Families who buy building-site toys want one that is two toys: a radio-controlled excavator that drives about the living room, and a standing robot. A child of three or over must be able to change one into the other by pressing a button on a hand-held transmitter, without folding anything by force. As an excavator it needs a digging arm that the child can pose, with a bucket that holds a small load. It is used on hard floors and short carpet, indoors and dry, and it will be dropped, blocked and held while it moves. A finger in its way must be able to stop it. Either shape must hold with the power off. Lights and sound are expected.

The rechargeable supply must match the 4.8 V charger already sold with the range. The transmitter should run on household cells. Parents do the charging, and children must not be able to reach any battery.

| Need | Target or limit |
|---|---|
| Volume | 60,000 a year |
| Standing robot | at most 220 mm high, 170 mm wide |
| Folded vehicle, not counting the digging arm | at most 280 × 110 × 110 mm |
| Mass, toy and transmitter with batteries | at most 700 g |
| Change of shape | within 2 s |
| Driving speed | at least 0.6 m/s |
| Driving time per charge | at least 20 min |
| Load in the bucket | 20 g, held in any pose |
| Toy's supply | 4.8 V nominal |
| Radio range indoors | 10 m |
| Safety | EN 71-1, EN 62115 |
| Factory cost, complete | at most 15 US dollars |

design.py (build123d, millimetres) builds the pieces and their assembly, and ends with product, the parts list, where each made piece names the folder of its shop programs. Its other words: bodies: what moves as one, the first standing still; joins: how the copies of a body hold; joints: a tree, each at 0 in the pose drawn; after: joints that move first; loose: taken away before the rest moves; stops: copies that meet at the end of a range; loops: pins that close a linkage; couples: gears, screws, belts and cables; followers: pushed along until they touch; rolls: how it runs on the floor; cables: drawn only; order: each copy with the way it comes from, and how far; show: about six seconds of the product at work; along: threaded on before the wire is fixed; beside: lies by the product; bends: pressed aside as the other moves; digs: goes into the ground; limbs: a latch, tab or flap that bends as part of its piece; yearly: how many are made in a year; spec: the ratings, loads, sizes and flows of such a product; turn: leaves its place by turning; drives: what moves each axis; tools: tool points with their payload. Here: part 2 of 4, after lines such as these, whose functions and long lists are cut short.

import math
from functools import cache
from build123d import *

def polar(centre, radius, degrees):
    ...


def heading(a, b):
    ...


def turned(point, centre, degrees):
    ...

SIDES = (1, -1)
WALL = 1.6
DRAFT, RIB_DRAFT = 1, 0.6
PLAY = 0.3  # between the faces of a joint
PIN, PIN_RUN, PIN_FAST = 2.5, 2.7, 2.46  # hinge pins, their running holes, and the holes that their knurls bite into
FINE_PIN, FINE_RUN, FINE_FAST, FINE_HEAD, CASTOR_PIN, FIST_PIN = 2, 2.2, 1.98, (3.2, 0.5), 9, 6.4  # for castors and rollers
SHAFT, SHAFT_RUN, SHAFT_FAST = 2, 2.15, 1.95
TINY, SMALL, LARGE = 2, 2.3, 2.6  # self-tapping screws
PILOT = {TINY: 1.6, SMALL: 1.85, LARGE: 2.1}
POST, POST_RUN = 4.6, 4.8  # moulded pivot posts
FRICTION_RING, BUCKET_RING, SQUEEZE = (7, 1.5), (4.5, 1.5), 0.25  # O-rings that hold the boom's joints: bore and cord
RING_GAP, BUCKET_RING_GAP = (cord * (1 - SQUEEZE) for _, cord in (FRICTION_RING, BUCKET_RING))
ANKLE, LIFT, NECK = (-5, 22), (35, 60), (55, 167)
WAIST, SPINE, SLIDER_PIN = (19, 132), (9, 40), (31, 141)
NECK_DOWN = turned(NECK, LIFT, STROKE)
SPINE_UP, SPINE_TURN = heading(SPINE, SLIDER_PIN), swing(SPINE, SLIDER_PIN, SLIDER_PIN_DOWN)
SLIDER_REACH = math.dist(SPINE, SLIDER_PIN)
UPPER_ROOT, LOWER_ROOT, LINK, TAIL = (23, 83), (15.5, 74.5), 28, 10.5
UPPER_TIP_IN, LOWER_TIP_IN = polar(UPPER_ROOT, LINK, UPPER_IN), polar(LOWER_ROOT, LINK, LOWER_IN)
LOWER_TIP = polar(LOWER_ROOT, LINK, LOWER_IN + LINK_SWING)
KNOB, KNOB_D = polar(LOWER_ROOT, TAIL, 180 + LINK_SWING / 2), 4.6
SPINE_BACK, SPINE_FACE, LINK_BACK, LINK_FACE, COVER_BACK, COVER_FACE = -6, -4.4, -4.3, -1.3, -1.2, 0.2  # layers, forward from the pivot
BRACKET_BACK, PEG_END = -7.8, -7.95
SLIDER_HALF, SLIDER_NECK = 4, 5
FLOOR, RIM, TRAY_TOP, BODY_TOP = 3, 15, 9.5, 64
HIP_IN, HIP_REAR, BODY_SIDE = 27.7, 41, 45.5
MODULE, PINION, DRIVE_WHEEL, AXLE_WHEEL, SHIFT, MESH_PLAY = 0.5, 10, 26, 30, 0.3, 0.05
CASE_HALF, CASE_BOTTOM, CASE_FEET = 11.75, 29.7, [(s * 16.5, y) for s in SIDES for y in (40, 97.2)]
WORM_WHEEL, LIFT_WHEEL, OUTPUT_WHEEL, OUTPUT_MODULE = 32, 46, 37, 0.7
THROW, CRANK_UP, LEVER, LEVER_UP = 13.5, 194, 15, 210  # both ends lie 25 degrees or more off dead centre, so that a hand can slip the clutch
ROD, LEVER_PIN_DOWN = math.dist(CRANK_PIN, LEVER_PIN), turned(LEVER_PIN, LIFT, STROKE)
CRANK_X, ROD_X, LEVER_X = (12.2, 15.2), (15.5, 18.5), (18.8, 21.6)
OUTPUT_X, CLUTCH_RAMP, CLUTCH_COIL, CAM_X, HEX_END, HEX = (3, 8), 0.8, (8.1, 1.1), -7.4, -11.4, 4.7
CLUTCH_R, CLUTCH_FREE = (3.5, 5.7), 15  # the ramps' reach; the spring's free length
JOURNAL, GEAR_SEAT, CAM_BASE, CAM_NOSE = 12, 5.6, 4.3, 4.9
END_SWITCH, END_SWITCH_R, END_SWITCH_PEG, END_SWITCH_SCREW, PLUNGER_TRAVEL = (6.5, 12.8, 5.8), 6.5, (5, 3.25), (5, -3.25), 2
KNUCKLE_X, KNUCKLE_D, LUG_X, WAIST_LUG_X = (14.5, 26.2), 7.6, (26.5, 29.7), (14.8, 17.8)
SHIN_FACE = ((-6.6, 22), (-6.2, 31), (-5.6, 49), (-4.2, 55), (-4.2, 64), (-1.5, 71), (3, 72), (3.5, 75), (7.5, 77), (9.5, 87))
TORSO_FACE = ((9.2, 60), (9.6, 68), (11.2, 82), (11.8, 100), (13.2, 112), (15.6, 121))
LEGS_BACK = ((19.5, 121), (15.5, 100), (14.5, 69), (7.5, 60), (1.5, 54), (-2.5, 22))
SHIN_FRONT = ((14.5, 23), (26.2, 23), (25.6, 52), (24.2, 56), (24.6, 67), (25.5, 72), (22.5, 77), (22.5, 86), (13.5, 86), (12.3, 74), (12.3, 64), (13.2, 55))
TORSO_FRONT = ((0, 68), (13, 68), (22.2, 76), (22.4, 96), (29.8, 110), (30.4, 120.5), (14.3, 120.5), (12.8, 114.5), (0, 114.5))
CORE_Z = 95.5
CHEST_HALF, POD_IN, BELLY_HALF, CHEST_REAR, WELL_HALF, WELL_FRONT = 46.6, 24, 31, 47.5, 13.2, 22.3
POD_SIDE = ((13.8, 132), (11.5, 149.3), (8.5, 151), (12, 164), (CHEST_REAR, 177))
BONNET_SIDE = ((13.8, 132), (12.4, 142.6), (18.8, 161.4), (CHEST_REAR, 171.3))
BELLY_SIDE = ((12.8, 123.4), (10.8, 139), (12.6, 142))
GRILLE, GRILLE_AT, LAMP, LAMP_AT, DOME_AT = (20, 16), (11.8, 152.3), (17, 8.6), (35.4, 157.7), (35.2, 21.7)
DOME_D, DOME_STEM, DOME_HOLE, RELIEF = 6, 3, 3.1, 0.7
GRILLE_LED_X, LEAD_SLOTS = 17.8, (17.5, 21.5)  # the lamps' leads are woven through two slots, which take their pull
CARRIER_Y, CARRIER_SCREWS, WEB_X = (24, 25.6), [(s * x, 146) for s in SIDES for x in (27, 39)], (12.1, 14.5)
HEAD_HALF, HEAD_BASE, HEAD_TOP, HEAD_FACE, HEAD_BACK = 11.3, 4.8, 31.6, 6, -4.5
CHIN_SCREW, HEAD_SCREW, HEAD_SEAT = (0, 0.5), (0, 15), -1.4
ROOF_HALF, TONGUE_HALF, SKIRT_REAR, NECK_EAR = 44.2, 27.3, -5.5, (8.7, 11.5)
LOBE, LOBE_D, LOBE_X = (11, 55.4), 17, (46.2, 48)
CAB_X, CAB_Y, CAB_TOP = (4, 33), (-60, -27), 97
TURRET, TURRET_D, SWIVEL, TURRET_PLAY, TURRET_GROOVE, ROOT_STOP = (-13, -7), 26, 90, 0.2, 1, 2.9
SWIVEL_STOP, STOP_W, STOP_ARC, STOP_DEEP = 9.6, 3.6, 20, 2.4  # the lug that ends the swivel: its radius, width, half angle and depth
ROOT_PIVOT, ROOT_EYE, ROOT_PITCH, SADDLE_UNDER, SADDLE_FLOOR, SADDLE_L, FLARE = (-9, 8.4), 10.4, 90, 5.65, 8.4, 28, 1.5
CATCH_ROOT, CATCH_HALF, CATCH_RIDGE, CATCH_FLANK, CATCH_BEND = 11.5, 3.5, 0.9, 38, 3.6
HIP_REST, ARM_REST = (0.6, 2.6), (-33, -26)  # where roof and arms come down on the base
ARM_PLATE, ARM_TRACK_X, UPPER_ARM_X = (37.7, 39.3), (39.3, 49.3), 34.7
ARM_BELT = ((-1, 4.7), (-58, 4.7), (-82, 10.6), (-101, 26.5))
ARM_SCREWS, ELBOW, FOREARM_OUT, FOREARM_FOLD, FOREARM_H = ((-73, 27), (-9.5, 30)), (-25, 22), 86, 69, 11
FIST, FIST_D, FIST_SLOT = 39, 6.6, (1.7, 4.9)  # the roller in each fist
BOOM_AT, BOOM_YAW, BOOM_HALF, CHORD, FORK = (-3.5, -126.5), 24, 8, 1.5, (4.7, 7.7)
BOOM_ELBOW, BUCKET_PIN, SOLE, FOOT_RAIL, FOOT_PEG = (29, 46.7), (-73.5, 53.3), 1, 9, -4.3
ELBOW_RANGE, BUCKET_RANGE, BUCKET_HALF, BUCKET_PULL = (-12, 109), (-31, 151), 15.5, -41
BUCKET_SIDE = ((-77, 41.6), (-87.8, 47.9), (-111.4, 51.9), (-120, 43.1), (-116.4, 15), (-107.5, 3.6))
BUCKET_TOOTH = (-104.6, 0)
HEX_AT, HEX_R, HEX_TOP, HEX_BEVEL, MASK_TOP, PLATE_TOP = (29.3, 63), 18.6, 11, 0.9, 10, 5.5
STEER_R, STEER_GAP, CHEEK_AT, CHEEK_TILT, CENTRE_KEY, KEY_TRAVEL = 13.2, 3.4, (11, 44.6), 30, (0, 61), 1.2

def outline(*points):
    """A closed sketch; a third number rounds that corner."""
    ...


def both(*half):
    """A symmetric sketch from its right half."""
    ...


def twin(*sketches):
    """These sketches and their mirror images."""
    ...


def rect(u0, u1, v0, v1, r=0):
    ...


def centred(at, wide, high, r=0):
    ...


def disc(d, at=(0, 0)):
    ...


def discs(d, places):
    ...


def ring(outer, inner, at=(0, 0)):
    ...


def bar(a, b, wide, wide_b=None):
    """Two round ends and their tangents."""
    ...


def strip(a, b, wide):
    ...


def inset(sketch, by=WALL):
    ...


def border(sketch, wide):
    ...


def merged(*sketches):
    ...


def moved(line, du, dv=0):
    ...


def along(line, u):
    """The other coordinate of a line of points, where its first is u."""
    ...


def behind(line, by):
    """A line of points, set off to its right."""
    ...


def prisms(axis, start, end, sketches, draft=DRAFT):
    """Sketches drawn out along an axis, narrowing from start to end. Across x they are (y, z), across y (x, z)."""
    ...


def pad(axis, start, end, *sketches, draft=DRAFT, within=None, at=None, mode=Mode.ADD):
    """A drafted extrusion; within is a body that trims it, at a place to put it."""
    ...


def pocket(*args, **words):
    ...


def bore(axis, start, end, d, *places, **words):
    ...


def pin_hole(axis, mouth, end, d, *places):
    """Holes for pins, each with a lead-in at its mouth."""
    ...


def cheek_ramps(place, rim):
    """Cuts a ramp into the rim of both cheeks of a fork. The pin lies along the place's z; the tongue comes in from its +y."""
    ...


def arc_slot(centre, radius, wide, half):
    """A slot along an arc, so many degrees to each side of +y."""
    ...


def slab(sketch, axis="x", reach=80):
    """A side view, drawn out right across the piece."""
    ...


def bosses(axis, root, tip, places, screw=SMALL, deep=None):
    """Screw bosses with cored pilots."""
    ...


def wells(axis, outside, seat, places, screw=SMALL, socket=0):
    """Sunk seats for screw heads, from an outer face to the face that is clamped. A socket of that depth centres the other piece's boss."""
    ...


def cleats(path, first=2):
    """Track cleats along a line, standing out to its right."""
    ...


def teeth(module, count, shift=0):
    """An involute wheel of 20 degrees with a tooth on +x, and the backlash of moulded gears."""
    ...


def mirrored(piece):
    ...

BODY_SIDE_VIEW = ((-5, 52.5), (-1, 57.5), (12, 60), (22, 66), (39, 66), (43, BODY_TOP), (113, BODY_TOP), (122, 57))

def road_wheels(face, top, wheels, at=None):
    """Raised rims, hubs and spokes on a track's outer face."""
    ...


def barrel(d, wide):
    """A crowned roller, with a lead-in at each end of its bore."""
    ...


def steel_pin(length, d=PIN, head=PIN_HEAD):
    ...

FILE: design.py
def make_middle_gear():
    with BuildPart() as gear:
        pad("z", -6, -3.5, teeth(MODULE, LIFT_WHEEL, -SHIFT), draft=0)
        pad("z", -3.5, 2.5, disc(5.8), draft=RIB_DRAFT)
        pad("z", 2.5, 8, teeth(OUTPUT_MODULE, PINION, SHIFT), draft=0)
        pad("z", -6.3, 8.3, disc(4.2), draft=0)
        bore("z", -6.3, 8.3, SHAFT_RUN, (0, 0))
    return gear.part


def clutch_teeth(inner, outer, grow, mode):
    """Six greased ramps of 45 degrees, which widen with the radius and so bear along their length.

    At 0.35 N m (0.44 when dry) they lift the output gear over their crests, against 57 N of its spring.
    """
    face, tip, middle = OUTPUT_X[1], OUTPUT_X[1] - CLUTCH_RAMP - grow, sum(CLUTCH_R) / 2
    halves = ((-0.4 - CLUTCH_RAMP, face), (0.4 + CLUTCH_RAMP, face), (0.4, tip), (-0.4, tip))
    sections = [Plane.YZ.offset(r) * outline(*((u * r / middle + math.copysign(grow, u), v) for u, v in halves)) for r in (inner, outer)]
    tooth = Solid.make_loft([section.outer_wire() for section in sections], ruled=True)
    add([Rot(0, 0, a) * tooth for a in range(0, 360, 60)], mode=mode)


def cam_seat(flats):
    """A hexagon with one side left round, so that the cam goes on one way only."""
    corners = [polar((0, 0), flats / math.sqrt(3), 60 * k) for k in range(6)]
    with BuildSketch() as sketch:
        with BuildLine():
            Polyline(*corners)
            RadiusArc(corners[-1], corners[0], -flats / math.sqrt(3))
        make_face()
    return sketch.face()


def make_output_gear():
    with BuildPart() as gear:
        pad("z", *OUTPUT_X, teeth(OUTPUT_MODULE, OUTPUT_WHEEL, -SHIFT), draft=0)
        pocket("z", OUTPUT_X[0], OUTPUT_X[1] - 2.4, ring(19.6, 9.6), draft=0)
        clutch_teeth(CLUTCH_R[0] - 0.3, CLUTCH_R[1] + 0.3, 0.02, Mode.SUBTRACT)
        bore("z", *OUTPUT_X, GEAR_SEAT + 0.2, (0, 0))
    return gear.part


def coil(outer, wire, length):
    with BuildPart() as spring:
        pad("z", 0, length, ring(outer, outer - 2 * wire), draft=0)
    return spring.part


def make_clutch_spring():
    return coil(*CLUTCH_COIL, OUTPUT_X[0] - CAM_X)


def make_crank():
    pin, seat_end = (THROW, 0), OUTPUT_X[0] - CLUTCH_RAMP - 0.2
    with BuildPart() as crank:
        pad("z", *CRANK_X, bar((0, 0), pin, JOURNAL + 2, 7))
        pad("z", CRANK_X[0], OUTPUT_X[1], disc(JOURNAL), draft=RIB_DRAFT)
        pad("z", OUTPUT_X[1], seat_end, disc(GEAR_SEAT), draft=RIB_DRAFT)
        clutch_teeth(*CLUTCH_R, 0, Mode.ADD)
        pad("z", seat_end, HEX_END, cam_seat(HEX), draft=RIB_DRAFT)
        pad("z", CRANK_X[1], ROD_X[1] + PLAY, disc(POST, pin), draft=RIB_DRAFT)
        bore("z", CRANK_X[0], ROD_X[1] + PLAY, PILOT[SMALL], pin)
        pocket("z", CRANK_X[1], OUTPUT_X[1] + 2.4, disc(JOURNAL - 4))
        pocket("z", OUTPUT_X[1] + 2.4, -1.5, disc(2), draft=RIB_DRAFT)
        pocket("z", HEX_END, HEX_END + 8, disc(PILOT[SMALL] + 0.1), draft=RIB_DRAFT)
    return crank.part


def make_cam():
    outer, end = -CASE_HALF - 0.15, -CASE_HALF - END_SWITCH[2] + 1
    with BuildPart() as cam:
        pad("z", CAM_X, outer, disc(JOURNAL + 0.05), draft=RIB_DRAFT)
        pad("z", outer, end, bar((0, 0), (CAM_NOSE, 0), 2 * CAM_BASE, 2), draft=RIB_DRAFT)
        pocket("z", CAM_X, HEX_END, cam_seat(HEX - 0.05), draft=RIB_DRAFT)
        pocket("z", end, HEX_END - WALL, disc(5.2))
        bore("z", HEX_END, end, SMALL + 0.3, (0, 0))
    return cam.part


def make_rod():
    with BuildPart() as rod:
        pad("z", *ROD_X, merged(disc(8.2), strip((0, 0), (ROD, 0), 4.6), disc(6.6, (ROD, 0))))
        bore("z", *ROD_X, POST_RUN, (0, 0))
        pin_hole("z", *ROD_X[::-1], PIN_RUN, (ROD, 0))
    return rod.part


# ---------------------------------------------------------------- legs and abdomen

def layer(face, front, back):
    """What lies between two depths under a front that is given from the side."""
    return slab(outline(*moved(face, front), *moved(face, back)[::-1]))


def ankle_bore(side):
    return prisms("x", side * KNUCKLE_X[1], side * 13, [disc(PIN_RUN + 0.05, ANKLE)], RIB_DRAFT)[0]


def make_legs():
    ahead = lambda face: slab(outline(*face, (24, face[-1][1]), (24, face[0][1])))
    shin, torso = outline(*SHIN_FRONT), both(*TORSO_FRONT)
    shield = both((0, 69.5), (7.6, 69.5), (10.6, 84), (13.2, 96), (12, 106), (10.6, 112.8), (0, 112.8))
    with BuildPart() as legs:
        pad("y", 20, -8, *twin(shin), draft=RIB_DRAFT, within=ahead(SHIN_FACE))
        pad("y", 20, 5, torso, draft=2, within=ahead(TORSO_FACE))
        pad("y", 16, 5, shield, draft=8, within=layer(TORSO_FACE, -1.3, 1))
        pad("y", -1, -8, *twin(outline((13.5, 57), (23.8, 57), (24, 66.5, 3), (21, 70.6, 3), (16, 70.6, 3), (13, 66.5, 3))), draft=3,
            within=layer(SHIN_FACE, -1.2, 1))
        pocket("y", 21, -8, *twin(inset(shin, 1.5)), draft=RIB_DRAFT, within=ahead(behind(SHIN_FACE, WALL)))
        pocket("y", 21, 5, inset(torso, 1.5), draft=2, within=ahead(moved(TORSO_FACE, WALL)))
        pocket("y", 21, 5, inset(shield, 1.4), draft=2, within=ahead(moved(TORSO_FACE, 0.3)))
        add(slab(outline(*LEGS_BACK, (30, 22), (30, 121))), mode=Mode.SUBTRACT)
        pocket("y", 21, 17.1, rect(-WEB_X[1] - PLAY, WEB_X[1] + PLAY, 112, 122), draft=0)
        # Core, belt plate, collar, shoulder plates and flank strakes
        core = (0, CORE_Z)
        pad("y", 11.8, 9.3, disc(22.3, core), draft=10)
        pad("y", 9.3, 8.7, ring(16, 13, core), disc(7.6, core), draft=0)
        pad("y", 20, 0, both((0, 71.5), (5.4, 71.5), (7.2, 83.5), (0, 83.5)), rect(-8.5, 8.5, 108.6, 110.2), draft=0, within=layer(TORSO_FACE, -1.9, -1))
        plates = outline((19.5, 112.6), (27.6, 114), (28.2, 118.6), (21.6, 118.2)), outline((14.2, 104), (20.6, 106.5), (18.4, 114.4), (14.2, 113))
        strakes = strip((14.2, 87), (15, 95), 1), strip((15.2, 96), (18.6, 100.6), 1), outline((17.6, 93), (21, 95.6),
            (17.6, 96.4)), outline((20, 101.6), (23.6, 101), (23, 103.8))
        pad("y", 20, 0, *twin(*plates, *strakes), draft=0, within=layer(TORSO_FACE, -0.7, 0.5))
        pad("y", 20, -9, *twin(*(rect(x, x + 1.1, 78.5, 84.5) for x in (15.4, 17.6, 19.8))), draft=0, within=layer(SHIN_FACE, -0.5, 0.5))
        # Knee chevrons, shin bands and studs
        chevrons = [outline((15.6, z), (18.5, z + 1.4), (21.4, z), (21.4, z + 1.2), (18.5, z + 2.6), (15.6, z + 1.2)) for z in (59, 62, 65)]
        pad("y", 0, -9, *twin(*chevrons), draft=0, within=layer(SHIN_FACE, -1.6, -0.6))
        studs = [rect(x, x + 1.8, z, z + 1.2) for x in (15.6, 18.4, 21.2) for z in (46.6, 49)] + [rect(x, x + 1.2, 34, 39) for x in (16, 23)]
        pad("y", 0, -9, *twin(*studs, rect(15, 25, 42, 43.6), rect(15.2, 25.2, 29, 31)), draft=0, within=layer(SHIN_FACE, -0.6, 0.5))
        lug = slab(merged(disc(KNUCKLE_D, WAIST), outline((14.6, 115), (18.4, 115), (22.4, 131), (15.4, 131), (15.6, 120.5))))
        pad("y", 23, 13, *twin(rect(*WAIST_LUG_X, 114, 137)), draft=RIB_DRAFT, within=lug)
        pad("y", -1, -9, *twin(rect(*KNUCKLE_X, 17, 27)), draft=RIB_DRAFT, within=slab(disc(KNUCKLE_D, ANKLE)))
        add([ankle_bore(s) for s in SIDES], mode=Mode.SUBTRACT)
        for s in SIDES:
            pin_hole("x", s * (WAIST_LUG_X[1] - 0.05), s * 13, PIN_FAST, WAIST)
    return legs.part


# ---------------------------------------------------------------- chest and head

POD_SLOPE = heading(*POD_SIDE[-2:])
GRILLE_FACE, LAMP_FACE = BONNET_SIDE[1:3], POD_SIDE[2:4]


def top_layer(line, low, high):
    """What lies between two heights over one of the chest's top faces."""
    return slab(outline(*moved(line[-2:], 0, low), *moved(line[-2:], 0, high)[::-1]))


def chest_mass(line, by=0):
    """The body behind a side view; with by, the room inside its wall."""
    line = behind(line, by) if by else line
    top = line[-1] if not by else polar(line[-1], 3, heading(*line[-2:]))
    return slab(outline((line[0][0], line[0][1] - by), *line[1:-1], top, (top[0], line[0][1] - by)))


def make_chest():
    pods = twin(rect(POD_IN - 0.6, CHEST_HALF, 125, 180))
    with BuildPart() as chest:
        pad("y", CHEST_REAR, 5, *pods, draft=RIB_DRAFT, within=chest_mass(POD_SIDE))
        fillet([e for e in chest.edges().filter_by(GeomType.LINE) if e.center().Z > 163 and e.center().Y < CHEST_REAR - 1], 1.3)
        pad("y", CHEST_REAR, 5, rect(-POD_IN - 2, POD_IN + 2, 125, 180), within=chest_mass(BONNET_SIDE))
        pad("y", 17, 5, rect(-BELLY_HALF, BELLY_HALF, 120, 145), within=slab(outline(*BELLY_SIDE, (17, 142), (17, BELLY_SIDE[0][1]))))
        pocket("y", CHEST_REAR, 5, *(inset(p) for p in pods), draft=RIB_DRAFT, within=chest_mass(POD_SIDE, WALL))
        pocket("y", CHEST_REAR, 5, rect(-POD_IN - 3, POD_IN + 3, 120, 180), draft=RIB_DRAFT, within=chest_mass(BONNET_SIDE, WALL))
        pocket("y", 18, 5, rect(WALL - BELLY_HALF, BELLY_HALF - WALL, 120, 140.6),
            within=slab(outline((14.8, 120), (12.4, 139), (12.6, 140.6), (18, 140.6), (18, 120))))
        pad("y", 15.8, 14.2, both((0, 117), (11.8, 117), (12.6, 125), (0, 125)))
        # Arches for the tracks' noses, and the head's well
        arch = outline((16.4, 125), (16.4, 153, 4), (23, 162.4, 4), (CHEST_REAR + 1, 171.4), (CHEST_REAR + 1, 125))
        for s in SIDES:
            pocket("x", s * 43.6, s * 50, arch, draft=0)
        pocket("y", CHEST_REAR + 1, WELL_FRONT, rect(-WELL_HALF - 0.3, WELL_HALF + 0.3, 150, 180), draft=RIB_DRAFT)
        pocket("y", 5, 22, *twin(centred(GRILLE_AT, GRILLE[0] + 0.2, GRILLE[1] + 0.2, 1.6)), draft=0)
        pocket("y", 5, 16, *twin(centred(LAMP_AT, LAMP[0] + 0.2, LAMP[1] + 0.2, LAMP[1] / 2)), draft=0)
        # Pod tops: lamp collar, two vents, a bar with a row of slots and two short bars; plates beside the well
        for s in SIDES:
            top, high = Pos(s * DOME_AT[0], DOME_AT[1], along(POD_SIDE[-2:], DOME_AT[1])) * Rot(POD_SLOPE, 0, 0), RELIEF * math.cos(math.radians(POD_SLOPE))
            pad("z", -0.1, high, disc(9.6), centred((0, -6.9), 13.4, 3, 1), *(centred((u, 9.6), 5.4, 1.8) for u in (-4.6, 4.6)), draft=POD_SLOPE + 2, at=top)
            pocket("z", high, 0.2, *(centred((u, -6.9), 2.4, 1.3) for u in (-4, 0, 4)), draft=POD_SLOPE + 2, at=top)
            pocket("z", 0, -0.5, *(centred((u, 18), 5.2, 5.2) for u in (-4.6, 4.6)), draft=POD_SLOPE + 2, at=top)
        pocket("z", 155, 185, *twin(disc(DOME_HOLE, DOME_AT)), draft=0, within=top_layer(POD_SIDE, -2.5, 1))
        pad("z", 155, 185, *twin(centred((18.4, 29.8), 5.6, 6.6), centred((18.4, 38.8), 4, 8.6)), draft=0, within=top_layer(BONNET_SIDE, -0.5, 0.5))
        wall = chest_mass(POD_SIDE, 0.8)
        pad("y", 9, CARRIER_Y[0], *discs(4.9, CARRIER_SCREWS), draft=RIB_DRAFT, within=wall)
        pocket("y", CARRIER_Y[0], 14.6, *discs(PILOT[SMALL] + 0.1, CARRIER_SCREWS), draft=RIB_DRAFT)
    return chest.part


def lens(centre, size, corner, face, ribs):
    """A lens that fills its window from behind, up to its flange; x is about its own middle."""
    face, middle = [polar(face[0], -8, heading(*face)), polar(face[1], 8, heading(*face))], (0, centre[1])
    inner = WALL / math.sin(math.radians(heading(*face)))
    with BuildPart() as part:
        pad("y", 30, 0, centred(middle, *size, corner), draft=0, within=layer(face, -0.2, inner + 0.1))
        pad("y", 30, 0, centred(middle, size[0] + 1.3, size[1] - 3, 1), draft=0, within=layer(face, inner + 0.02, inner + 1.1))
        pad("y", 30, 0, *ribs, draft=0, within=layer(face, -0.6, 0))
    return part.part


def make_grille():
    return lens(GRILLE_AT, GRILLE, 1.5, GRILLE_FACE, [centred((2.2 * k, GRILLE_AT[1]), 1.1, 11.6) for k in range(-3, 4)])


def make_lamp_lens():
    return lens(LAMP_AT, LAMP, LAMP[1] / 2 - 0.1, LAMP_FACE, discs(5.6, [(s * 3.8, LAMP_AT[1]) for s in SIDES]))


def make_dome():
    with BuildPart() as dome:
        Sphere(DOME_D / 2, rotation=(POD_SLOPE, 0, 0), arc_size1=0, align=(Align.CENTER, Align.CENTER, Align.MIN))
        pad("z", 1, -2.6, disc(DOME_STEM), draft=0)
        chamfer(dome.edges().sort_by(Axis.Z)[0], 0.3)
    return dome.part


LEDS = [(s * x, z) for s in SIDES for x, z in ((GRILLE_LED_X, GRILLE_AT[1]), LAMP_AT)]


def make_carrier():  # its webs line the head's well
    front, back = CARRIER_Y
    web = merged(disc(7.8, WAIST), disc(8, SLIDER_PIN), disc(8, NECK),
        outline((16.5, 134), (21.5, 129.2), (33.6, 138), (58, 164.4), (53, 170.3), (47, 169.2), (front, 161.2), (front - 2.4, 148)))
    with BuildPart() as carrier:
        for reach in (60, 14):
            pad("y", front, reach, *twin(rect(*WEB_X, 125, 175)), draft=RIB_DRAFT, within=slab(web))
        pad("y", front, back, both((0, 146), (WEB_X[0], 146), (WEB_X[0], 142), (42.4, 142, 2), (42.4, 161, 2), (WEB_X[0] + 1, 160.6),
            (WEB_X[0] + 1, 149.5), (0, 149.5)), draft=0)
        pad("y", back, 37, rect(-WEB_X[0] - 1, WEB_X[0] + 1, 147.7, 149.5), draft=RIB_DRAFT)
        # Lamp holders, and the posts that keep the lenses in
        bore("y", front - 1, back + 1, 3.1, *LEDS)
        for centre, face, places in ((GRILLE_AT, GRILLE_FACE, ((-8, -4.4), (9.4, 4.4), (9.4, -4.4))), (LAMP_AT, LAMP_FACE, ((-6, 0), (6, 0)))):
            flange = WALL / math.sin(math.radians(heading(*face))) + 1.1
            pad("y", front, 9, *twin(*(centred((centre[0] + u, centre[1] + v), 1.6, 2.6) for u, v in places)), draft=RIB_DRAFT,
                within=layer(face, flange, 20))
        bore("y", front, back, SMALL + 0.3, *CARRIER_SCREWS)
        pocket("y", front, back, *twin(*(rect(x - 0.7, x + 0.7, 141, 146) for x in LEAD_SLOTS)), draft=0)
        for s in SIDES:
            pin_hole("x", s * (WEB_X[1] - 0.1), s * 11, PIN_RUN, WAIST)
            pin_hole("x", s * (WEB_X[1] - 0.1), s * 11, PIN_FAST, SLIDER_PIN, NECK)
    return carrier.part


HEAD_FRONT = ((0, HEAD_BASE), (HEAD_HALF, HEAD_BASE), (HEAD_HALF, HEAD_TOP, 1), (0, HEAD_TOP))


def make_face_shell():
    with BuildPart() as face:
        pad("z", 0, HEAD_FACE, both(*HEAD_FRONT))
        pad("z", HEAD_FACE - 1, HEAD_FACE + 2.2, rect(-11, 11, 17.6, HEAD_TOP - 0.8), draft=6)
        pocket("z", 0, HEAD_FACE - WALL, inset(both(*HEAD_FRONT)))
        pocket("z", HEAD_FACE - WALL, HEAD_FACE + 0.6, rect(-9.2, 9.2, 19.4, HEAD_TOP - 2.4))
        top = HEAD_FACE + 2.2
        pocket("z", top, top - 0.5, *twin(rect(4.8, 8.6, 22.4, 24.6)), rect(-12, 12, 26.8, 28), draft=0)
        pad("z", top - 0.5, top + 0.5, border(both((0, 18.4), (1.8, 18.4), (3.5, 22.4), (2.4, 26), (0, 26)), 1), draft=0)
        pad("z", HEAD_FACE, HEAD_FACE + 0.8, rect(-3.2, 3.2, 6.6, 12.6), both((0, 14), (1.8, 14), (0, 16.6)),
            *twin(*(rect(7.6, 10.8, y, y + 1.3) for y in (6.4, 9, 11.6, 14.2))), draft=0)
        pad("z", HEAD_FACE - WALL, HEAD_FACE, rect(-8.3, 8.3, -3.4, HEAD_BASE + 1, 1))
        pad("z", HEAD_FACE - WALL, 0, rect(-8.3, 8.3, HEAD_BASE - 0.1, HEAD_BASE + 1))
        bore("z", 0, HEAD_FACE, SMALL + 0.3, CHIN_SCREW)
        bosses("z", HEAD_FACE - 0.5, HEAD_SEAT, [HEAD_SCREW], deep=6)
    return face.part


def make_head_back():
    slope = lambda by: slab(outline((0, 1), (0, HEAD_BACK + by), (22, HEAD_BACK + by), (33, -1.4 + by), (33, 1)))
    with BuildPart() as back:
        pad("z", 0, HEAD_BACK, both(*HEAD_FRONT), within=slope(0))
        pocket("z", 0, HEAD_BACK, inset(both(*HEAD_FRONT)), within=slope(1.4))
        pad("z", -3.2, 1.4, *twin(*(rect(8.3, 9.6, y, y + 3) for y in (7.5, 19))), draft=RIB_DRAFT)
        pad("z", -3.2, 0, *twin(*(rect(9, 10.4, y, y + 3) for y in (7.5, 19))), draft=RIB_DRAFT)
        wells("z", HEAD_BACK, HEAD_SEAT, [HEAD_SCREW])
    return back.part


# ---------------------------------------------------------------- roof, turret and saddle

ROOF_SIDE = ((NECK_DOWN[0] - 4.2, NECK_DOWN[1] + 4.4), (NECK_DOWN[0] + 3.5, 59), (-61, BODY_TOP), (LIFT[0] + 3, BODY_TOP))
CAB_SIDE = ((CAB_Y[0], BODY_TOP - 1), (CAB_Y[0] + 1.5, 80), (CAB_Y[0] + 8, CAB_TOP), (CAB_Y[1], CAB_TOP))


def cab_body(by=0, bottom=BODY_TOP - 1):
    """The cab, less a skin of that thickness."""
    plan, side = rect(*CAB_X, *CAB_Y, 4), slab(outline((CAB_Y[0] + by, 60), *behind(CAB_SIDE, by)[1:], (CAB_Y[1], 60)))
    return prisms("z", bottom, CAB_TOP, [inset(plan, by) if by else plan], 2.5)[0] & side


def cab_door():
    return outline((CAB_Y[0] + 6, 78, 1), (CAB_Y[1] - 5, 78, 1), (CAB_Y[1] - 5.5, 93.5, 1), (CAB_Y[0] + 10.6, 93.5, 1))


def cab_screens():
    return [rect(CAB_X[0] + 5, CAB_X[1] - 5, *z, 1) for z in ((68, 77.5), (81.5, 94))]


def make_roof():
    front, under = ROOF_SIDE[1][0], BODY_TOP - WALL
    below = lambda by: slab(outline((-80, 40), *behind(((-80, ROOF_SIDE[0][1] - 0.9), *ROOF_SIDE[1:-1], (50, BODY_TOP)), by), (50, 40)))
    with BuildPart() as roof:
        pad("z", 44, BODY_TOP, rect(-ROOF_HALF, ROOF_HALF, front, SKIRT_REAR),
            within=slab(outline((front, 45), *ROOF_SIDE[1:3], (SKIRT_REAR, BODY_TOP), (SKIRT_REAR, 48.5), (-45, 46.6))))
        pad("z", under, BODY_TOP, rect(0.4 - ROOF_HALF, ROOF_HALF - 0.4, SKIRT_REAR - 2, 13, 1.5), draft=0)
        pocket("z", 44, BODY_TOP, rect(WALL - ROOF_HALF, ROOF_HALF - WALL, -80, SKIRT_REAR + 1), within=below(WALL))
        pad("z", under, BODY_TOP, rect(-TONGUE_HALF, TONGUE_HALF, 10, LIFT[0] + 3), draft=0)
        cheeks = slab(merged(disc(7.6, LIFT), outline((CAB_Y[1] - 1, under + 0.5), (-5, 57.4), (LIFT[0], 56.4), (LIFT[0] + 3.5, LIFT[1]),
            (LIFT[0] + 3.5, under + 0.5))))
        pad("z", BODY_TOP, 55, *twin(rect(TONGUE_HALF - 2, TONGUE_HALF, -41, LIFT[0] + 3)), draft=RIB_DRAFT, within=cheeks)
        # A round lobe hangs from each side of the deck, and passes outside the hip
        lobe = slab(merged(disc(LOBE_D, LOBE), rect(LOBE[0] - LOBE_D / 2, LOBE[0] + 2, LOBE[1], BODY_TOP)))
        pad("z", under, BODY_TOP, *twin(rect(ROOF_HALF - 2, LOBE_X[1], LOBE[0] - LOBE_D / 2, LOBE[0] + 2)), draft=0)
        pad("z", BODY_TOP, 44, *twin(rect(*LOBE_X, 0, 22)), draft=RIB_DRAFT, within=lobe)
        # The lever: two webs, one each side of the rod, that run forward under the deck
        web = outline((-5, under + 0.5), (-5, 60), (18, 56.4), polar(LEVER_PIN_DOWN, 3.4, 250), polar(LEVER_PIN_DOWN, 3.4, 45), (LIFT[0] + 3, under),
            (LIFT[0] + 3, under + 0.5))
        pad("z", BODY_TOP, 45, *(rect(x0 - 0.1, x1 + 0.1, -5, 52) for x0, x1 in (CRANK_X, LEVER_X)), draft=RIB_DRAFT,
            within=slab(merged(disc(7, LEVER_PIN_DOWN), web)))
        ties = [rect(0.6 - TONGUE_HALF, TONGUE_HALF - 0.6, LIFT[0] + y, LIFT[0] + y + 1.3) for y in (-7.6, -3.4, 1.6)]  # from cheek to cheek
        pad("z", under + 0.5, LIFT[1] - 3.2, *ties, draft=RIB_DRAFT)
        # Neck
        pad("z", BODY_TOP, 50, rect(-NECK_EAR[1], NECK_EAR[1], ROOF_SIDE[0][0], front + 1), draft=RIB_DRAFT, within=below(0) - below(WALL))
        ears = slab(merged(disc(8.6, NECK_DOWN), outline(polar(NECK_DOWN, 4.2, -70), (CAB_Y[0] + 1, 58), (CAB_Y[0] + 1, under + 0.5),
            (-61, under + 0.5), (front, 58), (ROOF_SIDE[0][0] - 1, 54.6), (ROOF_SIDE[0][0] - 1, NECK_DOWN[1]))))
        pad("z", BODY_TOP, 46, *twin(rect(*NECK_EAR, ROOF_SIDE[0][0], -47)), draft=RIB_DRAFT, within=ears)
        chin = (0, NECK_DOWN[0] - CHIN_SCREW[1])
        pad("z", 58, NECK_DOWN[1] - HEAD_FACE + WALL, disc(4.8, chin), draft=RIB_DRAFT, within=below(0.8))
        pocket("z", NECK_DOWN[1] - HEAD_FACE + WALL, 55, disc(PILOT[SMALL] + 0.1, chin), draft=RIB_DRAFT)
        # Cab with its windows, and the deck's plates
        add(cab_body())
        add(cab_body(WALL, under - 1), mode=Mode.SUBTRACT)
        pad("z", CAB_TOP, CAB_TOP + 0.7, rect(CAB_X[0] + 4, CAB_X[1] - 4, CAB_Y[0] + 11, CAB_Y[1] - 4, 2), draft=10)
        skin, panes = cab_body(0.6), [*prisms("x", 0, 40, [cab_door()], 0), *prisms("y", -70, -45, cab_screens(), 0)]
        add([part for pane in panes for part in (pane - skin).solids()], mode=Mode.SUBTRACT)
        pad("z", BODY_TOP, BODY_TOP + 0.6, *(centred((-25, y), 26, 1.6) for y in range(-56, -30, 4)), border(rect(8, 39, -20, 8, 2), 1.2), draft=0)
        # Swivel with its stop groove and ribs, and the hinges
        bore("z", under, BODY_TOP, POST_RUN, TURRET)
        channel = arc_slot(TURRET, SWIVEL_STOP, STOP_W + 0.4, SWIVEL + STOP_ARC - 0.6)
        pad("z", under, under - 3, ring(TURRET_D - 0.2, TURRET_D - 3, TURRET), rect(-1, TONGUE_HALF - 1, TURRET[1] - 1.4, TURRET[1]), draft=0)
        pad("z", under, BODY_TOP - STOP_DEEP - 1.8, inset(channel, -1.2), draft=0)
        pocket("z", BODY_TOP, BODY_TOP - STOP_DEEP - 0.3, channel, draft=0)
        for s in SIDES:
            pin_hole("x", s * (TONGUE_HALF - 0.05), s * 17, PIN_RUN, LIFT)
            pin_hole("x", s * (NECK_EAR[1] - 0.15), s * 8, PIN_RUN, NECK_DOWN)
        pin_hole("x", LEVER_X[1] - 0.05, 11, PIN_FAST, LEVER_PIN_DOWN)
        # In the vehicle two ribs rest on the hips, and the rod carries no weight
        rests = slab(outline(*((y, along(BODY_SIDE_VIEW, y) + 0.05) for y in (-1, 5)), (5, BODY_TOP), (-1, BODY_TOP)))
        pad("z", under, 55, *twin(rect(HIP_IN + 0.6, 37, *HIP_REST)), draft=RIB_DRAFT, within=rests)
    return roof.part


def make_turret():
    (pivot_y, pivot_z), rim = ROOT_PIVOT, ROOT_EYE / 2
    with BuildPart() as turret:
        pad("z", 0, 2, disc(TURRET_D))
        pad("z", 2, ROOT_STOP, (rect(-FORK[0] - 1, FORK[0] + 1, -TURRET_D, 5) & disc(TURRET_D - 0.8)).face())
        pad("z", ROOT_STOP, 4.8, disc(5), draft=3)
        pocket("z", 0, TURRET_GROOVE, ring(FRICTION_RING[0] + 4.2, FRICTION_RING[0] + 0.05), draft=0)
        pad("z", 0, -WALL - TURRET_PLAY, disc(POST), draft=0)
        pocket("z", -WALL - TURRET_PLAY, 3.8, disc(PILOT[SMALL] + 0.05), draft=RIB_DRAFT)
        pad("z", 0, -STOP_DEEP - TURRET_PLAY, arc_slot((0, 0), SWIVEL_STOP, STOP_W, STOP_ARC), draft=0)
        cheek = slab(merged(disc(ROOT_EYE, ROOT_PIVOT), outline((pivot_y - rim - 0.1, 0), (-0.4, 0), polar(ROOT_PIVOT, rim - 0.1, 20), polar(ROOT_PIVOT, rim - 0.05, 178))))
        pad("z", 0, 15, *twin(rect(FORK[0] - 0.1, FORK[1] + 0.1, -15, 0)), draft=RIB_DRAFT, within=cheek)
        cheek_ramps(Pos(0, *ROOT_PIVOT) * Plane.YZ.location, rim)
        pad("z", 2, pivot_z + SADDLE_UNDER, *twin(rect(5, 7.6, 3.4, 7.2)), draft=RIB_DRAFT)  # the saddle lies on these, beside its tongue
        pin_hole("x", FORK[1], -9, PIN_FAST, ROOT_PIVOT)
    return turret.part


PEG_FLAT, PEG_RUN = 0.6, SOLE / math.tan(math.radians(CATCH_FLANK))  # half the tip of the boom's peg, and the length of each flank
SADDLE_END = SADDLE_L + FLARE
LIPS = ((0.5, 10), (19.6, SADDLE_END - 1.6))  # along the saddle


def saddle_windows():
    """The openings in the saddle's floor, through which the core reaches the lips' undersides."""
    inner, outer, top, windows = BOOM_HALF - 1, FOOT_RAIL + 0.15, SADDLE_FLOOR + CHORD + 0.1, []
    for (start, end), taper in zip(LIPS, (2.7, 0)):
        ceiling = slab(outline((start - 1, 0), (start - 1, top), (end - 4, top), (end + 0.2, top + FLARE + 0.4), (end + 0.2, 0)))
        seat = [(outer + 0.15, start + taper), (BOOM_HALF, start)] if taper else [(outer + 0.15, start)]
        plan = outline((inner, start), (inner, end), (outer + 0.15, end), *seat)
        windows += [(solid & ceiling).solid() for solid in prisms("z", SADDLE_UNDER, top + 3, twin(plan), RIB_DRAFT)]
    return windows

def make_saddle():  # about its pivot, with the channel for the boom's foot
    side, lip, under, rim = FOOT_RAIL + 0.15, BOOM_HALF + 0.2, SADDLE_UNDER, ROOT_EYE / 2
    throat, crown, (_, gap_start), (gap_end, _) = SADDLE_END - 2 * FLARE, SADDLE_FLOOR + CHORD + FLARE + 1.1, *LIPS
    with BuildPart() as saddle:
        pad("z", under, crown, both((0, -1.6), (side + WALL, -1.6, 1), (side + WALL, throat), (side + WALL + FLARE, SADDLE_END), (0, SADDLE_END)), draft=RIB_DRAFT)
        # The channel: a seat for the rail's tapered end, two pairs of lips, and a mouth that flares on all four sides
        channel = both((0, -3), (lip, -3), (lip, gap_start - 2.4), (side, gap_start - 0.4), (side, gap_end + 0.4), (lip, gap_end + 0.4),
            (lip, throat - 2), (side + FLARE + 0.5, SADDLE_END + 1), (0, SADDLE_END + 1))
        pocket("z", crown, SADDLE_FLOOR, channel, draft=RIB_DRAFT)
        add(saddle_windows(), mode=Mode.SUBTRACT)
        ramp = slab(outline((throat, SADDLE_FLOOR), (SADDLE_END + 0.5, SADDLE_FLOOR - FLARE - 0.25), (SADDLE_END + 0.5, crown), (throat, crown)))
        pocket("z", SADDLE_FLOOR + 0.1, under, both((0, throat - 1), (side - 0.7, throat - 1), (side + FLARE + 0.3, SADDLE_END + 1), (0, SADDLE_END + 1)), within=ramp)
        # A spring tongue, whose ridge clicks in behind the foot's peg and holds it with about 9 N
        groove, flank = SADDLE_FLOOR - SOLE - 0.05, SADDLE_L + FOOT_PEG + PEG_FLAT
        pocket("z", SADDLE_FLOOR, groove, rect(-CATCH_HALF - 0.9, CATCH_HALF + 0.9, CATCH_ROOT, SADDLE_END), draft=0)
        pocket("z", groove, under, *twin(rect(CATCH_HALF, CATCH_HALF + 0.9, CATCH_ROOT, SADDLE_END)), draft=0)
        pad("x", -2.5, 2.5, outline((flank, groove), (throat + 1.6, groove), (flank + CATCH_RIDGE * PEG_RUN / SOLE, groove + CATCH_RIDGE)), draft=0)
        stop = ROOT_STOP - ROOT_PIVOT[1]  # this face comes down on the turret at the end of the pitch
        knuckle = merged(disc(ROOT_EYE), outline((stop, 0), polar((0, 0), rim - 0.05, 205), (rim, 0), (rim, under), (stop, under)))
        pad("z", under, -rim - 0.3, centred((0, 0), 2 * (FORK[0] - RING_GAP) + 0.1, 14), draft=RIB_DRAFT, within=slab(knuckle))
        pocket("z", SADDLE_FLOOR, 3, rect(-1.8, 1.8, -3.6, 3.2))
        pad("z", under, 0, *twin(rect(2, 3.4, 4, CATCH_ROOT)), draft=RIB_DRAFT, within=slab(outline((4, 0), (CATCH_ROOT - 0.5, under), (4, under))))
        pad("x", 0.15 - FORK[0], FORK[0] - 0.15, disc(FRICTION_RING[0] + 0.05), draft=0)
        pin_hole("x", FORK[0] - 0.15, -FORK[0], PIN_RUN, (0, 0))
    return saddle.part


# ---------------------------------------------------------------- spine and shoulders: x across, y along the spine, z forward

SPINE_FORK = (CASE_HALF + PLAY, CASE_HALF + 3.2)  # astride the gearbox
ROOTS = [(s * x, y) for s in SIDES for x, y in (UPPER_ROOT, LOWER_ROOT)]


def make_spine():
    plate = both((0, 27), (SPINE_FORK[1], 27), (SPINE_FORK[1], 66), (20.6, 72), (27, 80), (27, 86.6, 2), (8, 87.5), (6.6, 92), (0, 92))
    arm = slab(merged(disc(8.4), outline((0, 4), (0, -4), (18, -5), (27, SPINE_BACK), (56, SPINE_BACK), (56, SPINE_FACE), (44, -1), (28, -0.4), (18, 3))))
    with BuildPart() as spine:
        pad("z", SPINE_BACK, SPINE_FACE, plate, draft=0)
        pad("z", SPINE_BACK, 4.5, *twin(rect(*SPINE_FORK, -5, 63)), draft=RIB_DRAFT, within=arm)
        # The lamp leads' channel, with a hook from each side
        pad("z", SPINE_BACK, -8.6, *twin(rect(2, 3.3, 28, 74)), *(rect(s * 3, s * 11.6, y, y + 1.3) for s in SIDES for y in (28, 44)), draft=0)
        for s, y in zip(SIDES, (34, 64)):
            pad("z", -7.5, -8.6, rect(-s, s * 2, y, y + 2.4), draft=0)
            pocket("z", SPINE_BACK, SPINE_FACE, rect(-s * 1.2, s * 2, y - 0.2, y + 2.6), draft=0)
        pad("z", SPINE_FACE, COVER_BACK, *discs(POST, ROOTS),
            *twin(*(rect(SLIDER_HALF + 0.2, SLIDER_HALF + 1.8, y, y + 5) for y in (56, 86.8))), draft=RIB_DRAFT)
        pocket("z", COVER_BACK, SPINE_BACK, *discs(PILOT[SMALL] + 0.05, ROOTS), draft=RIB_DRAFT)
        for s in SIDES:
            pin_hole("x", s * (SPINE_FORK[1] - 0.05), s * 11, PIN_FAST, (0, 0))
    return spine.part


def make_spine_cover():
    with BuildPart() as cover:
        pad("z", COVER_BACK, COVER_FACE, both((0, 57), (6, 57, 1), (7, 68), (17.5, 70.5, 3), (27, 81, 2), (26.6, 86.4, 2), (7, 87), (6, 91, 1), (0, 91)))
        bore("z", COVER_BACK, COVER_FACE, SMALL + 0.3, *ROOTS)
    return cover.part


def make_slider():
    notch, gap = KNOB[1], KNOB_D / 2 + 0.1
    lugs = [outline((3, notch + s * gap), (6.9, notch + s * gap), (6.9, notch + s * (gap + 2.2)), (3, notch + s * (gap + 5.2))) for s in SIDES]
    with BuildPart() as slider:
        pad("z", LINK_BACK, LINK_FACE, rect(-SLIDER_HALF, SLIDER_HALF, 47, SLIDER_REACH - 1.5), *twin(*lugs), draft=0)
        pocket("z", LINK_BACK, LINK_FACE, *twin(rect(SLIDER_NECK / 2, 9, notch - gap, notch + gap, 1)), draft=0)
        pad("z", LINK_BACK, 3.6, centred((0, SLIDER_REACH), 2 * (WEB_X[0] - PLAY), 9), draft=RIB_DRAFT,
            within=slab(merged(disc(7, (SLIDER_REACH, 0)), outline((SLIDER_REACH - 3.6, LINK_BACK), (SLIDER_REACH + 1, LINK_BACK),
            (SLIDER_REACH + 1, 0), (SLIDER_REACH - 3.48, 0.1)))))
        for s in SIDES:
            pin_hole("x", s * (WEB_X[0] - PLAY - 0.05), 0, PIN_RUN, (SLIDER_REACH, 0))
    return slider.part


def shoulder_link(*tail):
    tip = (LINK, 0)
    with BuildPart() as link:
        pad("z", LINK_BACK, LINK_FACE, merged(bar((0, 0), tip, 7.8, 6.8), *tail) if tail else bar((0, 0), tip, 7.8, 6.8))
        pad("z", LINK_BACK, PEG_END, disc(POST, tip), draft=RIB_DRAFT)
        pocket("z", PEG_END, LINK_FACE - 1, disc(PILOT[SMALL] + 0.05, tip), draft=RIB_DRAFT)
        bore("z", LINK_BACK, LINK_FACE, POST_RUN, (0, 0))
    return link.part


def make_upper_link():
    return shoulder_link()


@cache
def make_lower_link_right():
    knob = polar((0, 0), TAIL, heading(LOWER_ROOT, KNOB) - heading(LOWER_ROOT, LOWER_TIP))
    return shoulder_link(bar((0, 0), knob, 8.6, 2.2), disc(KNOB_D, knob))


def make_lower_link_left():
    return mirrored(make_lower_link_right())


# ---------------------------------------------------------------- arms, drawn as they lie in the vehicle, in the spine's frame

SPINE_DOWN = Pos(0, *SPINE) * Rot(SPINE_UP + SPINE_TURN, 0, 0)
STOWED = SPINE_DOWN.inverse()


@cache
def make_arm_right():
    inner, outer = ARM_PLATE
    skirt = ((-62, 44.8), (-45, 45.8), (-6.4, 47.6))
    sole = TRAY_TOP + 0.1
    plate = outline((-5.4, 10.2), (ARM_REST[1] + 1, 10.2), (ARM_REST[1], sole), (-34.3, sole), (-36, 6.6), (-62, 6.6), (-86, 31, 2), (-83, 39, 2), *skirt)
    fender = outline((-5.6, 39.2), (-79, 35.2), (-82.6, 38.6), (-62, 44.6), (-45, 45.6), (-6.4, 47.4))
    upper_arm = outline((-14, 11.4, 3), (-56, 11.4, 3), (-64, 19, 3), (-64, 30.6, 3), (-14, 31.4, 3))
    stops = [polar(ELBOW, math.hypot(7.5, FOREARM_H / 2 + 1.3), way + s * heading((0, 0), (7.5, FOREARM_H / 2 + 1.3)))
        for way, s in ((180, -1), (180 + FOREARM_OUT, 1))]
    bracket = merged(bar(LOWER_TIP_IN, UPPER_TIP_IN, 8.6), outline((LOWER_TIP_IN[0], LOWER_TIP_IN[1] - 4.2), (44, 40), (44, 61),
        (UPPER_TIP_IN[0], UPPER_TIP_IN[1] + 4.2)))
    with BuildPart() as arm:
        pad("x", inner, outer, plate, draft=0, at=STOWED)
        pad("x", outer, 44.6, fender, at=STOWED)
        pocket("x", inner, 43, outline((-7.4, 40.6), (-77.6, 36.8), (-78.4, 38.2), (-62, 43), (-45, 44.1), (-7.8, 45.8)), at=STOWED)
        pad("x", inner, UPPER_ARM_X, upper_arm, draft=12, at=STOWED)
        pocket("x", outer, UPPER_ARM_X + WALL, inset(upper_arm), draft=6, at=STOWED)
        pad("x", inner, inner - 5, outline(*skirt, *moved(skirt[::-1], 0, -1.5)), at=STOWED)
        pad("x", inner, inner - 2.2, rect(*ARM_REST, sole, 12.4), draft=0, at=STOWED)  # rests on the tray's ledge in the vehicle
        pad("x", inner, inner - 0.6, *(rect(y, y + 1.2, 32, 38) for y in (-11, -15, -19)), draft=0, at=STOWED)
        pad("x", UPPER_ARM_X + 1, UPPER_ARM_X - 2.8, *discs(2.6, stops), draft=RIB_DRAFT, at=STOWED)
        pad("x", UPPER_ARM_X, UPPER_ARM_X - WALL - PLAY, disc(POST, ELBOW), draft=0, at=STOWED)
        pad("x", UPPER_ARM_X + 1, outer, disc(4.6, ELBOW), draft=RIB_DRAFT, at=STOWED)
        pocket("x", UPPER_ARM_X - WALL - PLAY, outer, disc(PILOT[SMALL] + 0.08, ELBOW), draft=RIB_DRAFT, at=STOWED)
        bore("x", inner - 3, outer, SMALL + 0.3, *ARM_SCREWS, at=STOWED)
        pad("x", 43.4, 17, rect(30, 70, BRACKET_BACK - 0.1, SPINE_FACE + 0.1), draft=0.5, within=slab(bracket, "z"))
        bore("z", BRACKET_BACK - 1, SPINE_FACE + 1, POST_RUN, LOWER_TIP_IN, UPPER_TIP_IN)
    return arm.part


def make_arm_left():
    return mirrored(make_arm_right())


@cache
def make_arm_track_right():
    inner, outer = ARM_TRACK_X
    face = outer - 1.4
    with BuildLine() as belt:
        ThreePointArc(*ARM_BELT[:0:-1])
        Line(ARM_BELT[1], ARM_BELT[0])
    with BuildSketch() as side:
        with BuildLine():
            add(belt.line)
            Polyline(ARM_BELT[0], (ARM_BELT[0][0], 38.4), (-80, 34.6), (-97, 30), ARM_BELT[-1])
        make_face()
    with BuildPart() as track:
        pad("x", inner, outer, side.face(), *cleats(belt.wire()), draft=RIB_DRAFT, at=STOWED)
        pocket("x", inner, face - WALL, inset(side.face()), draft=RIB_DRAFT, at=STOWED)
        pocket("x", outer, face, inset(side.face(), 1.7), draft=0, at=STOWED)
        road_wheels(face, outer - 0.2, [((-74, 21.6), 20), *(((y, 11.6), 9.6) for y in (-9, -21, -33, -45, -57)), ((-18, 31), 7), ((-44, 30), 7)], STOWED)
        pad("x", face, outer - 0.4, rect(-62, -2.2, 19, 25), draft=0, at=STOWED)
        pad("x", face - WALL, inner, *discs(4.8, ARM_SCREWS), draft=RIB_DRAFT, at=STOWED)
        pocket("x", inner, face - WALL, *discs(PILOT[SMALL] + 0.08, ARM_SCREWS), draft=RIB_DRAFT, at=STOWED)
    return track.part


def make_arm_track_left():
    return mirrored(make_arm_track_right())


def make_forearm():
    """Along +x from the elbow; z points away from the arm."""
    h = FOREARM_H / 2
    side = merged(disc(13), Rot(0, 0, -90) * both((0, 0), (h, 0), (h, 9.6), (h + 1.6, 11), (h + 1.6, 31, 2), (3, 33), (2.6, FIST), (0, FIST)), disc(5.3, (FIST, 0)))
    with BuildPart() as forearm:
        pad("z", 0, 6.6, side, draft=2)
        pocket("z", 0, 5, rect(8, 30, 1.7 - h, h - 1.7), rect(29, 33.8, -0.9, 0.9))
        pocket("z", 6.6, WALL, disc(9.8))
        pad("z", 6.6, 7.6, *(rect(22, 30.5, y, y + 2.2, 0.8) for y in (-5.9, -2.7, 0.5, 3.7)), rect(10, 18, -2.4, 2.4, 1), draft=0)
        bore("z", 0, WALL, POST_RUN, (0, 0))
        add(fist_slot(), mode=Mode.SUBTRACT)
        pin_hole("z", 6.6, 0, FINE_FAST, (FIST, 0))
    return forearm.part


def fist_slot(reach=6):
    return prisms("x", FIST - FIST_D / 2 - 0.5, FIST + reach, [rect(-5, 5, *FIST_SLOT)], -RIB_DRAFT)[0]


def make_fist_roller():  # it meets the floor first, so that the forearm rolls in, on carpet too
    return barrel(FIST_D, FIST_SLOT[1] - FIST_SLOT[0] - 0.4)


def make_fist_pin():
    return steel_pin(FIST_PIN, FINE_PIN, head=None)


# ---------------------------------------------------------------- boom, stick and bucket

def both_ways(half, *sketches, **words):
    """Drawn out to each side of the parting at y = 0."""
    for s in SIDES:
        pad("y", 0, s * half, *sketches, draft=RIB_DRAFT, **words)


def truss(edge, panels, half):
    """Chords along an outline, and narrower struts between its panels."""
    rim = inset(outline(*edge), -CHORD / 2)
    both_ways(BOOM_HALF, border(rim, CHORD + 0.1))
    both_ways(half, Face(outline(*edge).outer_wire(), [inset(outline(*panel), CHORD / 2 - 0.05).outer_wire() for panel in panels]))


def boom_fork():
    """The room between the boom's two cheeks, which opens upward; the stick's spur swings into it."""
    room = slab(outline((17, 41.2), (22, 37.4), (22.4, 26), (38, 26), (38, 90), (17, 90)), "y")
    return prisms("z", 90, 25, [rect(10, 45, -FORK[0] - 0.45, FORK[0] + 0.45)], RIB_DRAFT)[0] & room


def make_boom():
    sole = SOLE + CHORD / 2
    toe, heel, knee, belly, web, crown, chin = (-27.6, sole), (-0.6, sole), (-12.4, 14.4), (13, 18.6), (9.6, 31.6), (19, 38.8), (26.6, 33)
    with BuildPart() as boom:
        truss((toe, heel, belly, chin, crown, web, knee), ((toe, heel, knee), (heel, belly, knee), (knee, belly, web), (belly, chin, web),
            (web, chin, crown)), 5)
        taper = slab(outline((-27, 0.95 - FOOT_RAIL), (-24, -FOOT_RAIL - 0.5), (0, -FOOT_RAIL - 0.5), (0, FOOT_RAIL + 0.5), (-24, FOOT_RAIL + 0.5), (-27, FOOT_RAIL - 0.95)), "z")
        both_ways(FOOT_RAIL, outline((-27, SOLE), (-0.2, SOLE), (-0.2, SOLE + CHORD), (-25.6, SOLE + CHORD), (-27, SOLE + 1)), within=taper)
        peg = Pos(FOOT_PEG, 0) * both((0, 0), (PEG_FLAT, 0), (PEG_FLAT + PEG_RUN, SOLE), (PEG_FLAT + PEG_RUN, SOLE + 1), (0, SOLE + 1))
        both_ways(2.4, rect(-31.2, -25, 3.2, 6.4, 1), peg)
        both_ways(FORK[1], merged(disc(12.6, BOOM_ELBOW), outline((20, 38.6), (26.8, 33.4), polar(BOOM_ELBOW, 6, -20), polar(BOOM_ELBOW, 6, 200))))
        both_ways(FORK[1] - 0.2, strip(polar(chin, 7, heading(chin, web)), chin, CHORD + 0.1))
        add(boom_fork(), mode=Mode.SUBTRACT)
        cheek_ramps(Pos(BOOM_ELBOW[0], 0, BOOM_ELBOW[1]) * Plane.XZ.location, 6.2)
        pocket("y", -FORK[1], 0.5 - FORK[1], ring(9.6, 6.6, BOOM_ELBOW), draft=0)
        pin_hole("y", FORK[1], -FORK[1], PIN_FAST, BOOM_ELBOW)
    return boom.part


def make_stick():
    nose, keel, low_1, low_2, knee = (-68.4, 42.4), (-56, 37.8), (-45.5, 38.2), (-8.4, 39.2), (10.2, 39.6)
    brow, up_1, up_2, neck = (-58.6, 49.6), (-26, 54.6), (7.8, 59.6), (14.6, 60.8)
    arch, hook, spur, heel, tail, tip, apex, peak = (26, 55), (33.6, 54.6), (40, 46), (47.8, 47.2), (56.2, 56), (57.8, 60.6), (36.6, 66.6), (21.6, 71.2)
    ram, gland, eye = (-57, 63.8), (-38, 64.2), (19, 65.4)
    edge = (nose, keel, low_1, low_2, knee, arch, hook, spur, heel, tail, tip, apex, peak, neck, up_2, up_1, brow)
    panels = ((nose, keel, low_1, brow), (brow, low_1, up_1), (low_1, low_2, up_1), (up_1, low_2, up_2), (low_2, knee, arch, neck, up_2),
        (neck, arch, apex, peak), (arch, hook, spur, heel, apex), (apex, heel, tail, tip))
    with BuildPart() as stick:
        truss(edge, panels, 6.6)
        both_ways(FORK[0] - RING_GAP, merged(disc(10.6, BOOM_ELBOW), outline((25.8, 55), (25.2, 47), (32.8, 47), (35, 52.6), (33.6, 54.6))))
        both_ways(FORK[0] - 0.15, disc(FRICTION_RING[0] + 0.05, BOOM_ELBOW), disc(BUCKET_RING[0] + 0.05, BUCKET_PIN))  # spigots for the O-rings
        both_ways(FORK[0] - BUCKET_RING_GAP, bar(BUCKET_PIN, (-64, 46.6), 8, 2.4))
        both_ways(3, bar(polar(BUCKET_PIN, 3, 40), ram, 2.2), bar(ram, (-47.6, 51.6), 2.2), disc(5.6, ram))
        # The imitation ram
        both_ways(0.7, outline(polar(gland, 1, 0), (gland[0] + 1, 52.9), up_1, up_2, neck, (17, 65)))
        at = Pos(ram[0], 0, ram[1]) * Rot(0, -heading(ram, eye), 0) * Rot(90, 0, 0)
        pad("x", 0, math.dist(ram, gland), disc(3.4), draft=0, at=at)
        pad("x", math.dist(ram, gland), math.dist(ram, eye), disc(4.6), draft=0, at=at)
        for k in range(1, 6):
            pad("x", math.dist(ram, gland) + 9 * k - 9, math.dist(ram, gland) + 9 * k - 7.6, disc(5.2), draft=0, at=at)
        narrow = outline((33.4, 53), (35.4, 55.2), (49.4, 47), (49.4, 44), (36, 44))  # the spur passes between the boom's cheeks
        for s in SIDES:
            pocket("y", s * BOOM_HALF, s * (FORK[0] - 0.45), narrow, draft=RIB_DRAFT)
            pocket("y", s * FORK[0], 0, outline((27.2, 54), (27, 52.2), (32.2, 52), (33, 53.7)), bar((-69.2, 50.3), (-66.6, 48.4), 2.4, 1.2),
                disc(2.2, ram), draft=RIB_DRAFT)
        pin_hole("y", FORK[0] - 0.15, -FORK[0], PIN_RUN, BOOM_ELBOW, BUCKET_PIN)
    return stick.part


# The bucket's own frame: its origin on the pin, its mouth toward -z
BUCKET_PLACE = Pos(BUCKET_PIN[0], 0, BUCKET_PIN[1]) * Rot(0, -BUCKET_PULL - 90, 0)


def in_bucket(*points):
    return [turned((u - BUCKET_PIN[0], v - BUCKET_PIN[1]), (0, 0), -BUCKET_PULL - 90) for u, v in points]


def bucket_panel():
    """The sunk field in each side: three strakes stand in it, and two seams run from it across the lip."""
    panel = outline(*in_bucket((-88, 45.8), (-110.6, 49.6), (-118, 42.2), (-114.6, 16), (-108, 15.6), (-87, 39)))
    seams = [strip(*in_bucket(a, b), 0.8) for a, b in (((-92, 34.4), (-85, 29.4)), ((-103.6, 21.4), (-98.6, 16)))]
    strakes = [strip(*in_bucket(a, b), 1) for a, b in (((-105.4, 43), (-95, 32.6)), ((-112, 41.4), (-98.6, 28.6)), ((-113, 34.4), (-102.4, 24.2)))]
    return merged(panel, *seams).cut(*strakes).face()


def make_bucket():
    side, (tooth,) = in_bucket(*BUCKET_SIDE), in_bucket(BUCKET_TOOTH)
    (cheek,), lining = in_bucket((-102.4, 14.6)), behind(side, -WALL)
    mouth = [polar(lining[-1], 12, heading(*lining[-2:])), polar(lining[0], 12, heading(*lining[1::-1]))]
    shell, room = slab(outline(*side, polar(side[-1], 2.4, heading(side[-1], side[0])), cheek), "y"), slab(outline(*lining, *mouth), "y")
    with BuildPart() as bucket:
        pad("z", -30, 40, centred((-25, 0), 120, 2 * BUCKET_HALF + 0.8), draft=RIB_DRAFT, within=shell)
        pocket("z", -30, 40, centred((-25, 0), 120, 2 * (BUCKET_HALF - WALL) + 0.8), draft=RIB_DRAFT, within=room)
        fang = slab(outline(polar(side[-1], -3, heading(*side[-2:])), side[-1], tooth, polar(tooth, 1, heading(side[-1], side[0])),
            polar(side[-1], 2.2, heading(side[-1], side[0])), polar(lining[-1], -3, heading(*lining[-2:]))), "y")
        pad("z", 0, -30, *(centred((-25, 6.8 * k), 120, 4.2) for k in range(-2, 3)), draft=RIB_DRAFT, within=fang)
        ear = slab(merged(disc(8.6), outline(polar((0, 0), 4, -40), polar((0, 0), 4, 100), behind(side, -0.6)[1],
            polar(side[0], 0.6, heading(side[0], cheek)), side[0])), "y")
        pad("z", -14, 8, *(rect(-20, 6, s * (FORK[0] - 0.15), s * (FORK[1] + 0.15)) for s in SIDES), draft=RIB_DRAFT, within=ear)
        cheek_ramps(Plane.XZ.location * Rot(0, 0, -40), 4.3)
        # Wear plates and a seam on the back, and a sunk panel in each side
        plates = slab(outline(*behind(side, 0.5)[1:3], *behind(side, -0.5)[2:0:-1]), "y")
        pad("z", 40, -30, *(rect(u, u + 2.2, s * 8.6, s * 13.8) for s in SIDES for u in (side[1][0] - 2.7 * k - 0.8 for k in range(1, 5))),
            draft=0, within=plates)
        pocket("z", 40, -30, rect(side[1][0] - 0.9, side[1][0] - 0.3, -17, 17), draft=0, within=plates)
        for s in SIDES:
            pocket("y", s * 17, s * (BUCKET_HALF - 0.55), bucket_panel(), draft=0)
        pin_hole("y", FORK[1], -FORK[1] - 1, PIN_FAST, (0, 0))
    return bucket.part


# ---------------------------------------------------------------- transmitter

STEER_KEYS = [((-HEX_AT[0], HEX_AT[1]), a) for a in (0, 180)] + [(HEX_AT, a) for a in (90, 270)]
CHEEK_KEYS = [((s * CHEEK_AT[0], CHEEK_AT[1]), s * CHEEK_TILT) for s in SIDES]
STEER_STEM, STEER_LEGS, CHEEK_LEGS, CENTRE_LEGS = (0, 7.8), ((-6.5, 6), (6.5, 6)), ((0, -5.4), (0, 5.4)), ((-5.2, 2.2), (5.2, 2.2))
KEY_DOMES = [turned((at[0], at[1] + STEER_STEM[1]), at, a) for at, a in STEER_KEYS] + [at for at, _ in CHEEK_KEYS] + [CENTRE_KEY]
BOARD_SCREWS = ((HEX_AT[0], HEX_AT[1] + 6), (-HEX_AT[0] - 4, HEX_AT[1]))
GRIP_PLAN = ((24, 33), (27.6, 14, 6), (35.6, 0.8, 6), (50, 0.8, 6), (56.6, 21, 6), (52, 46, 6), (42, 52), (27, 48))
MASK_PLAN = ((0, 23.4), (3.4, 23.4), (4, 25.6), (8.6, 26), (20.8, 40.6), (19.6, 46), (13, 60), (11.4, 71.6), (16, 89.6), (0, 89.6))
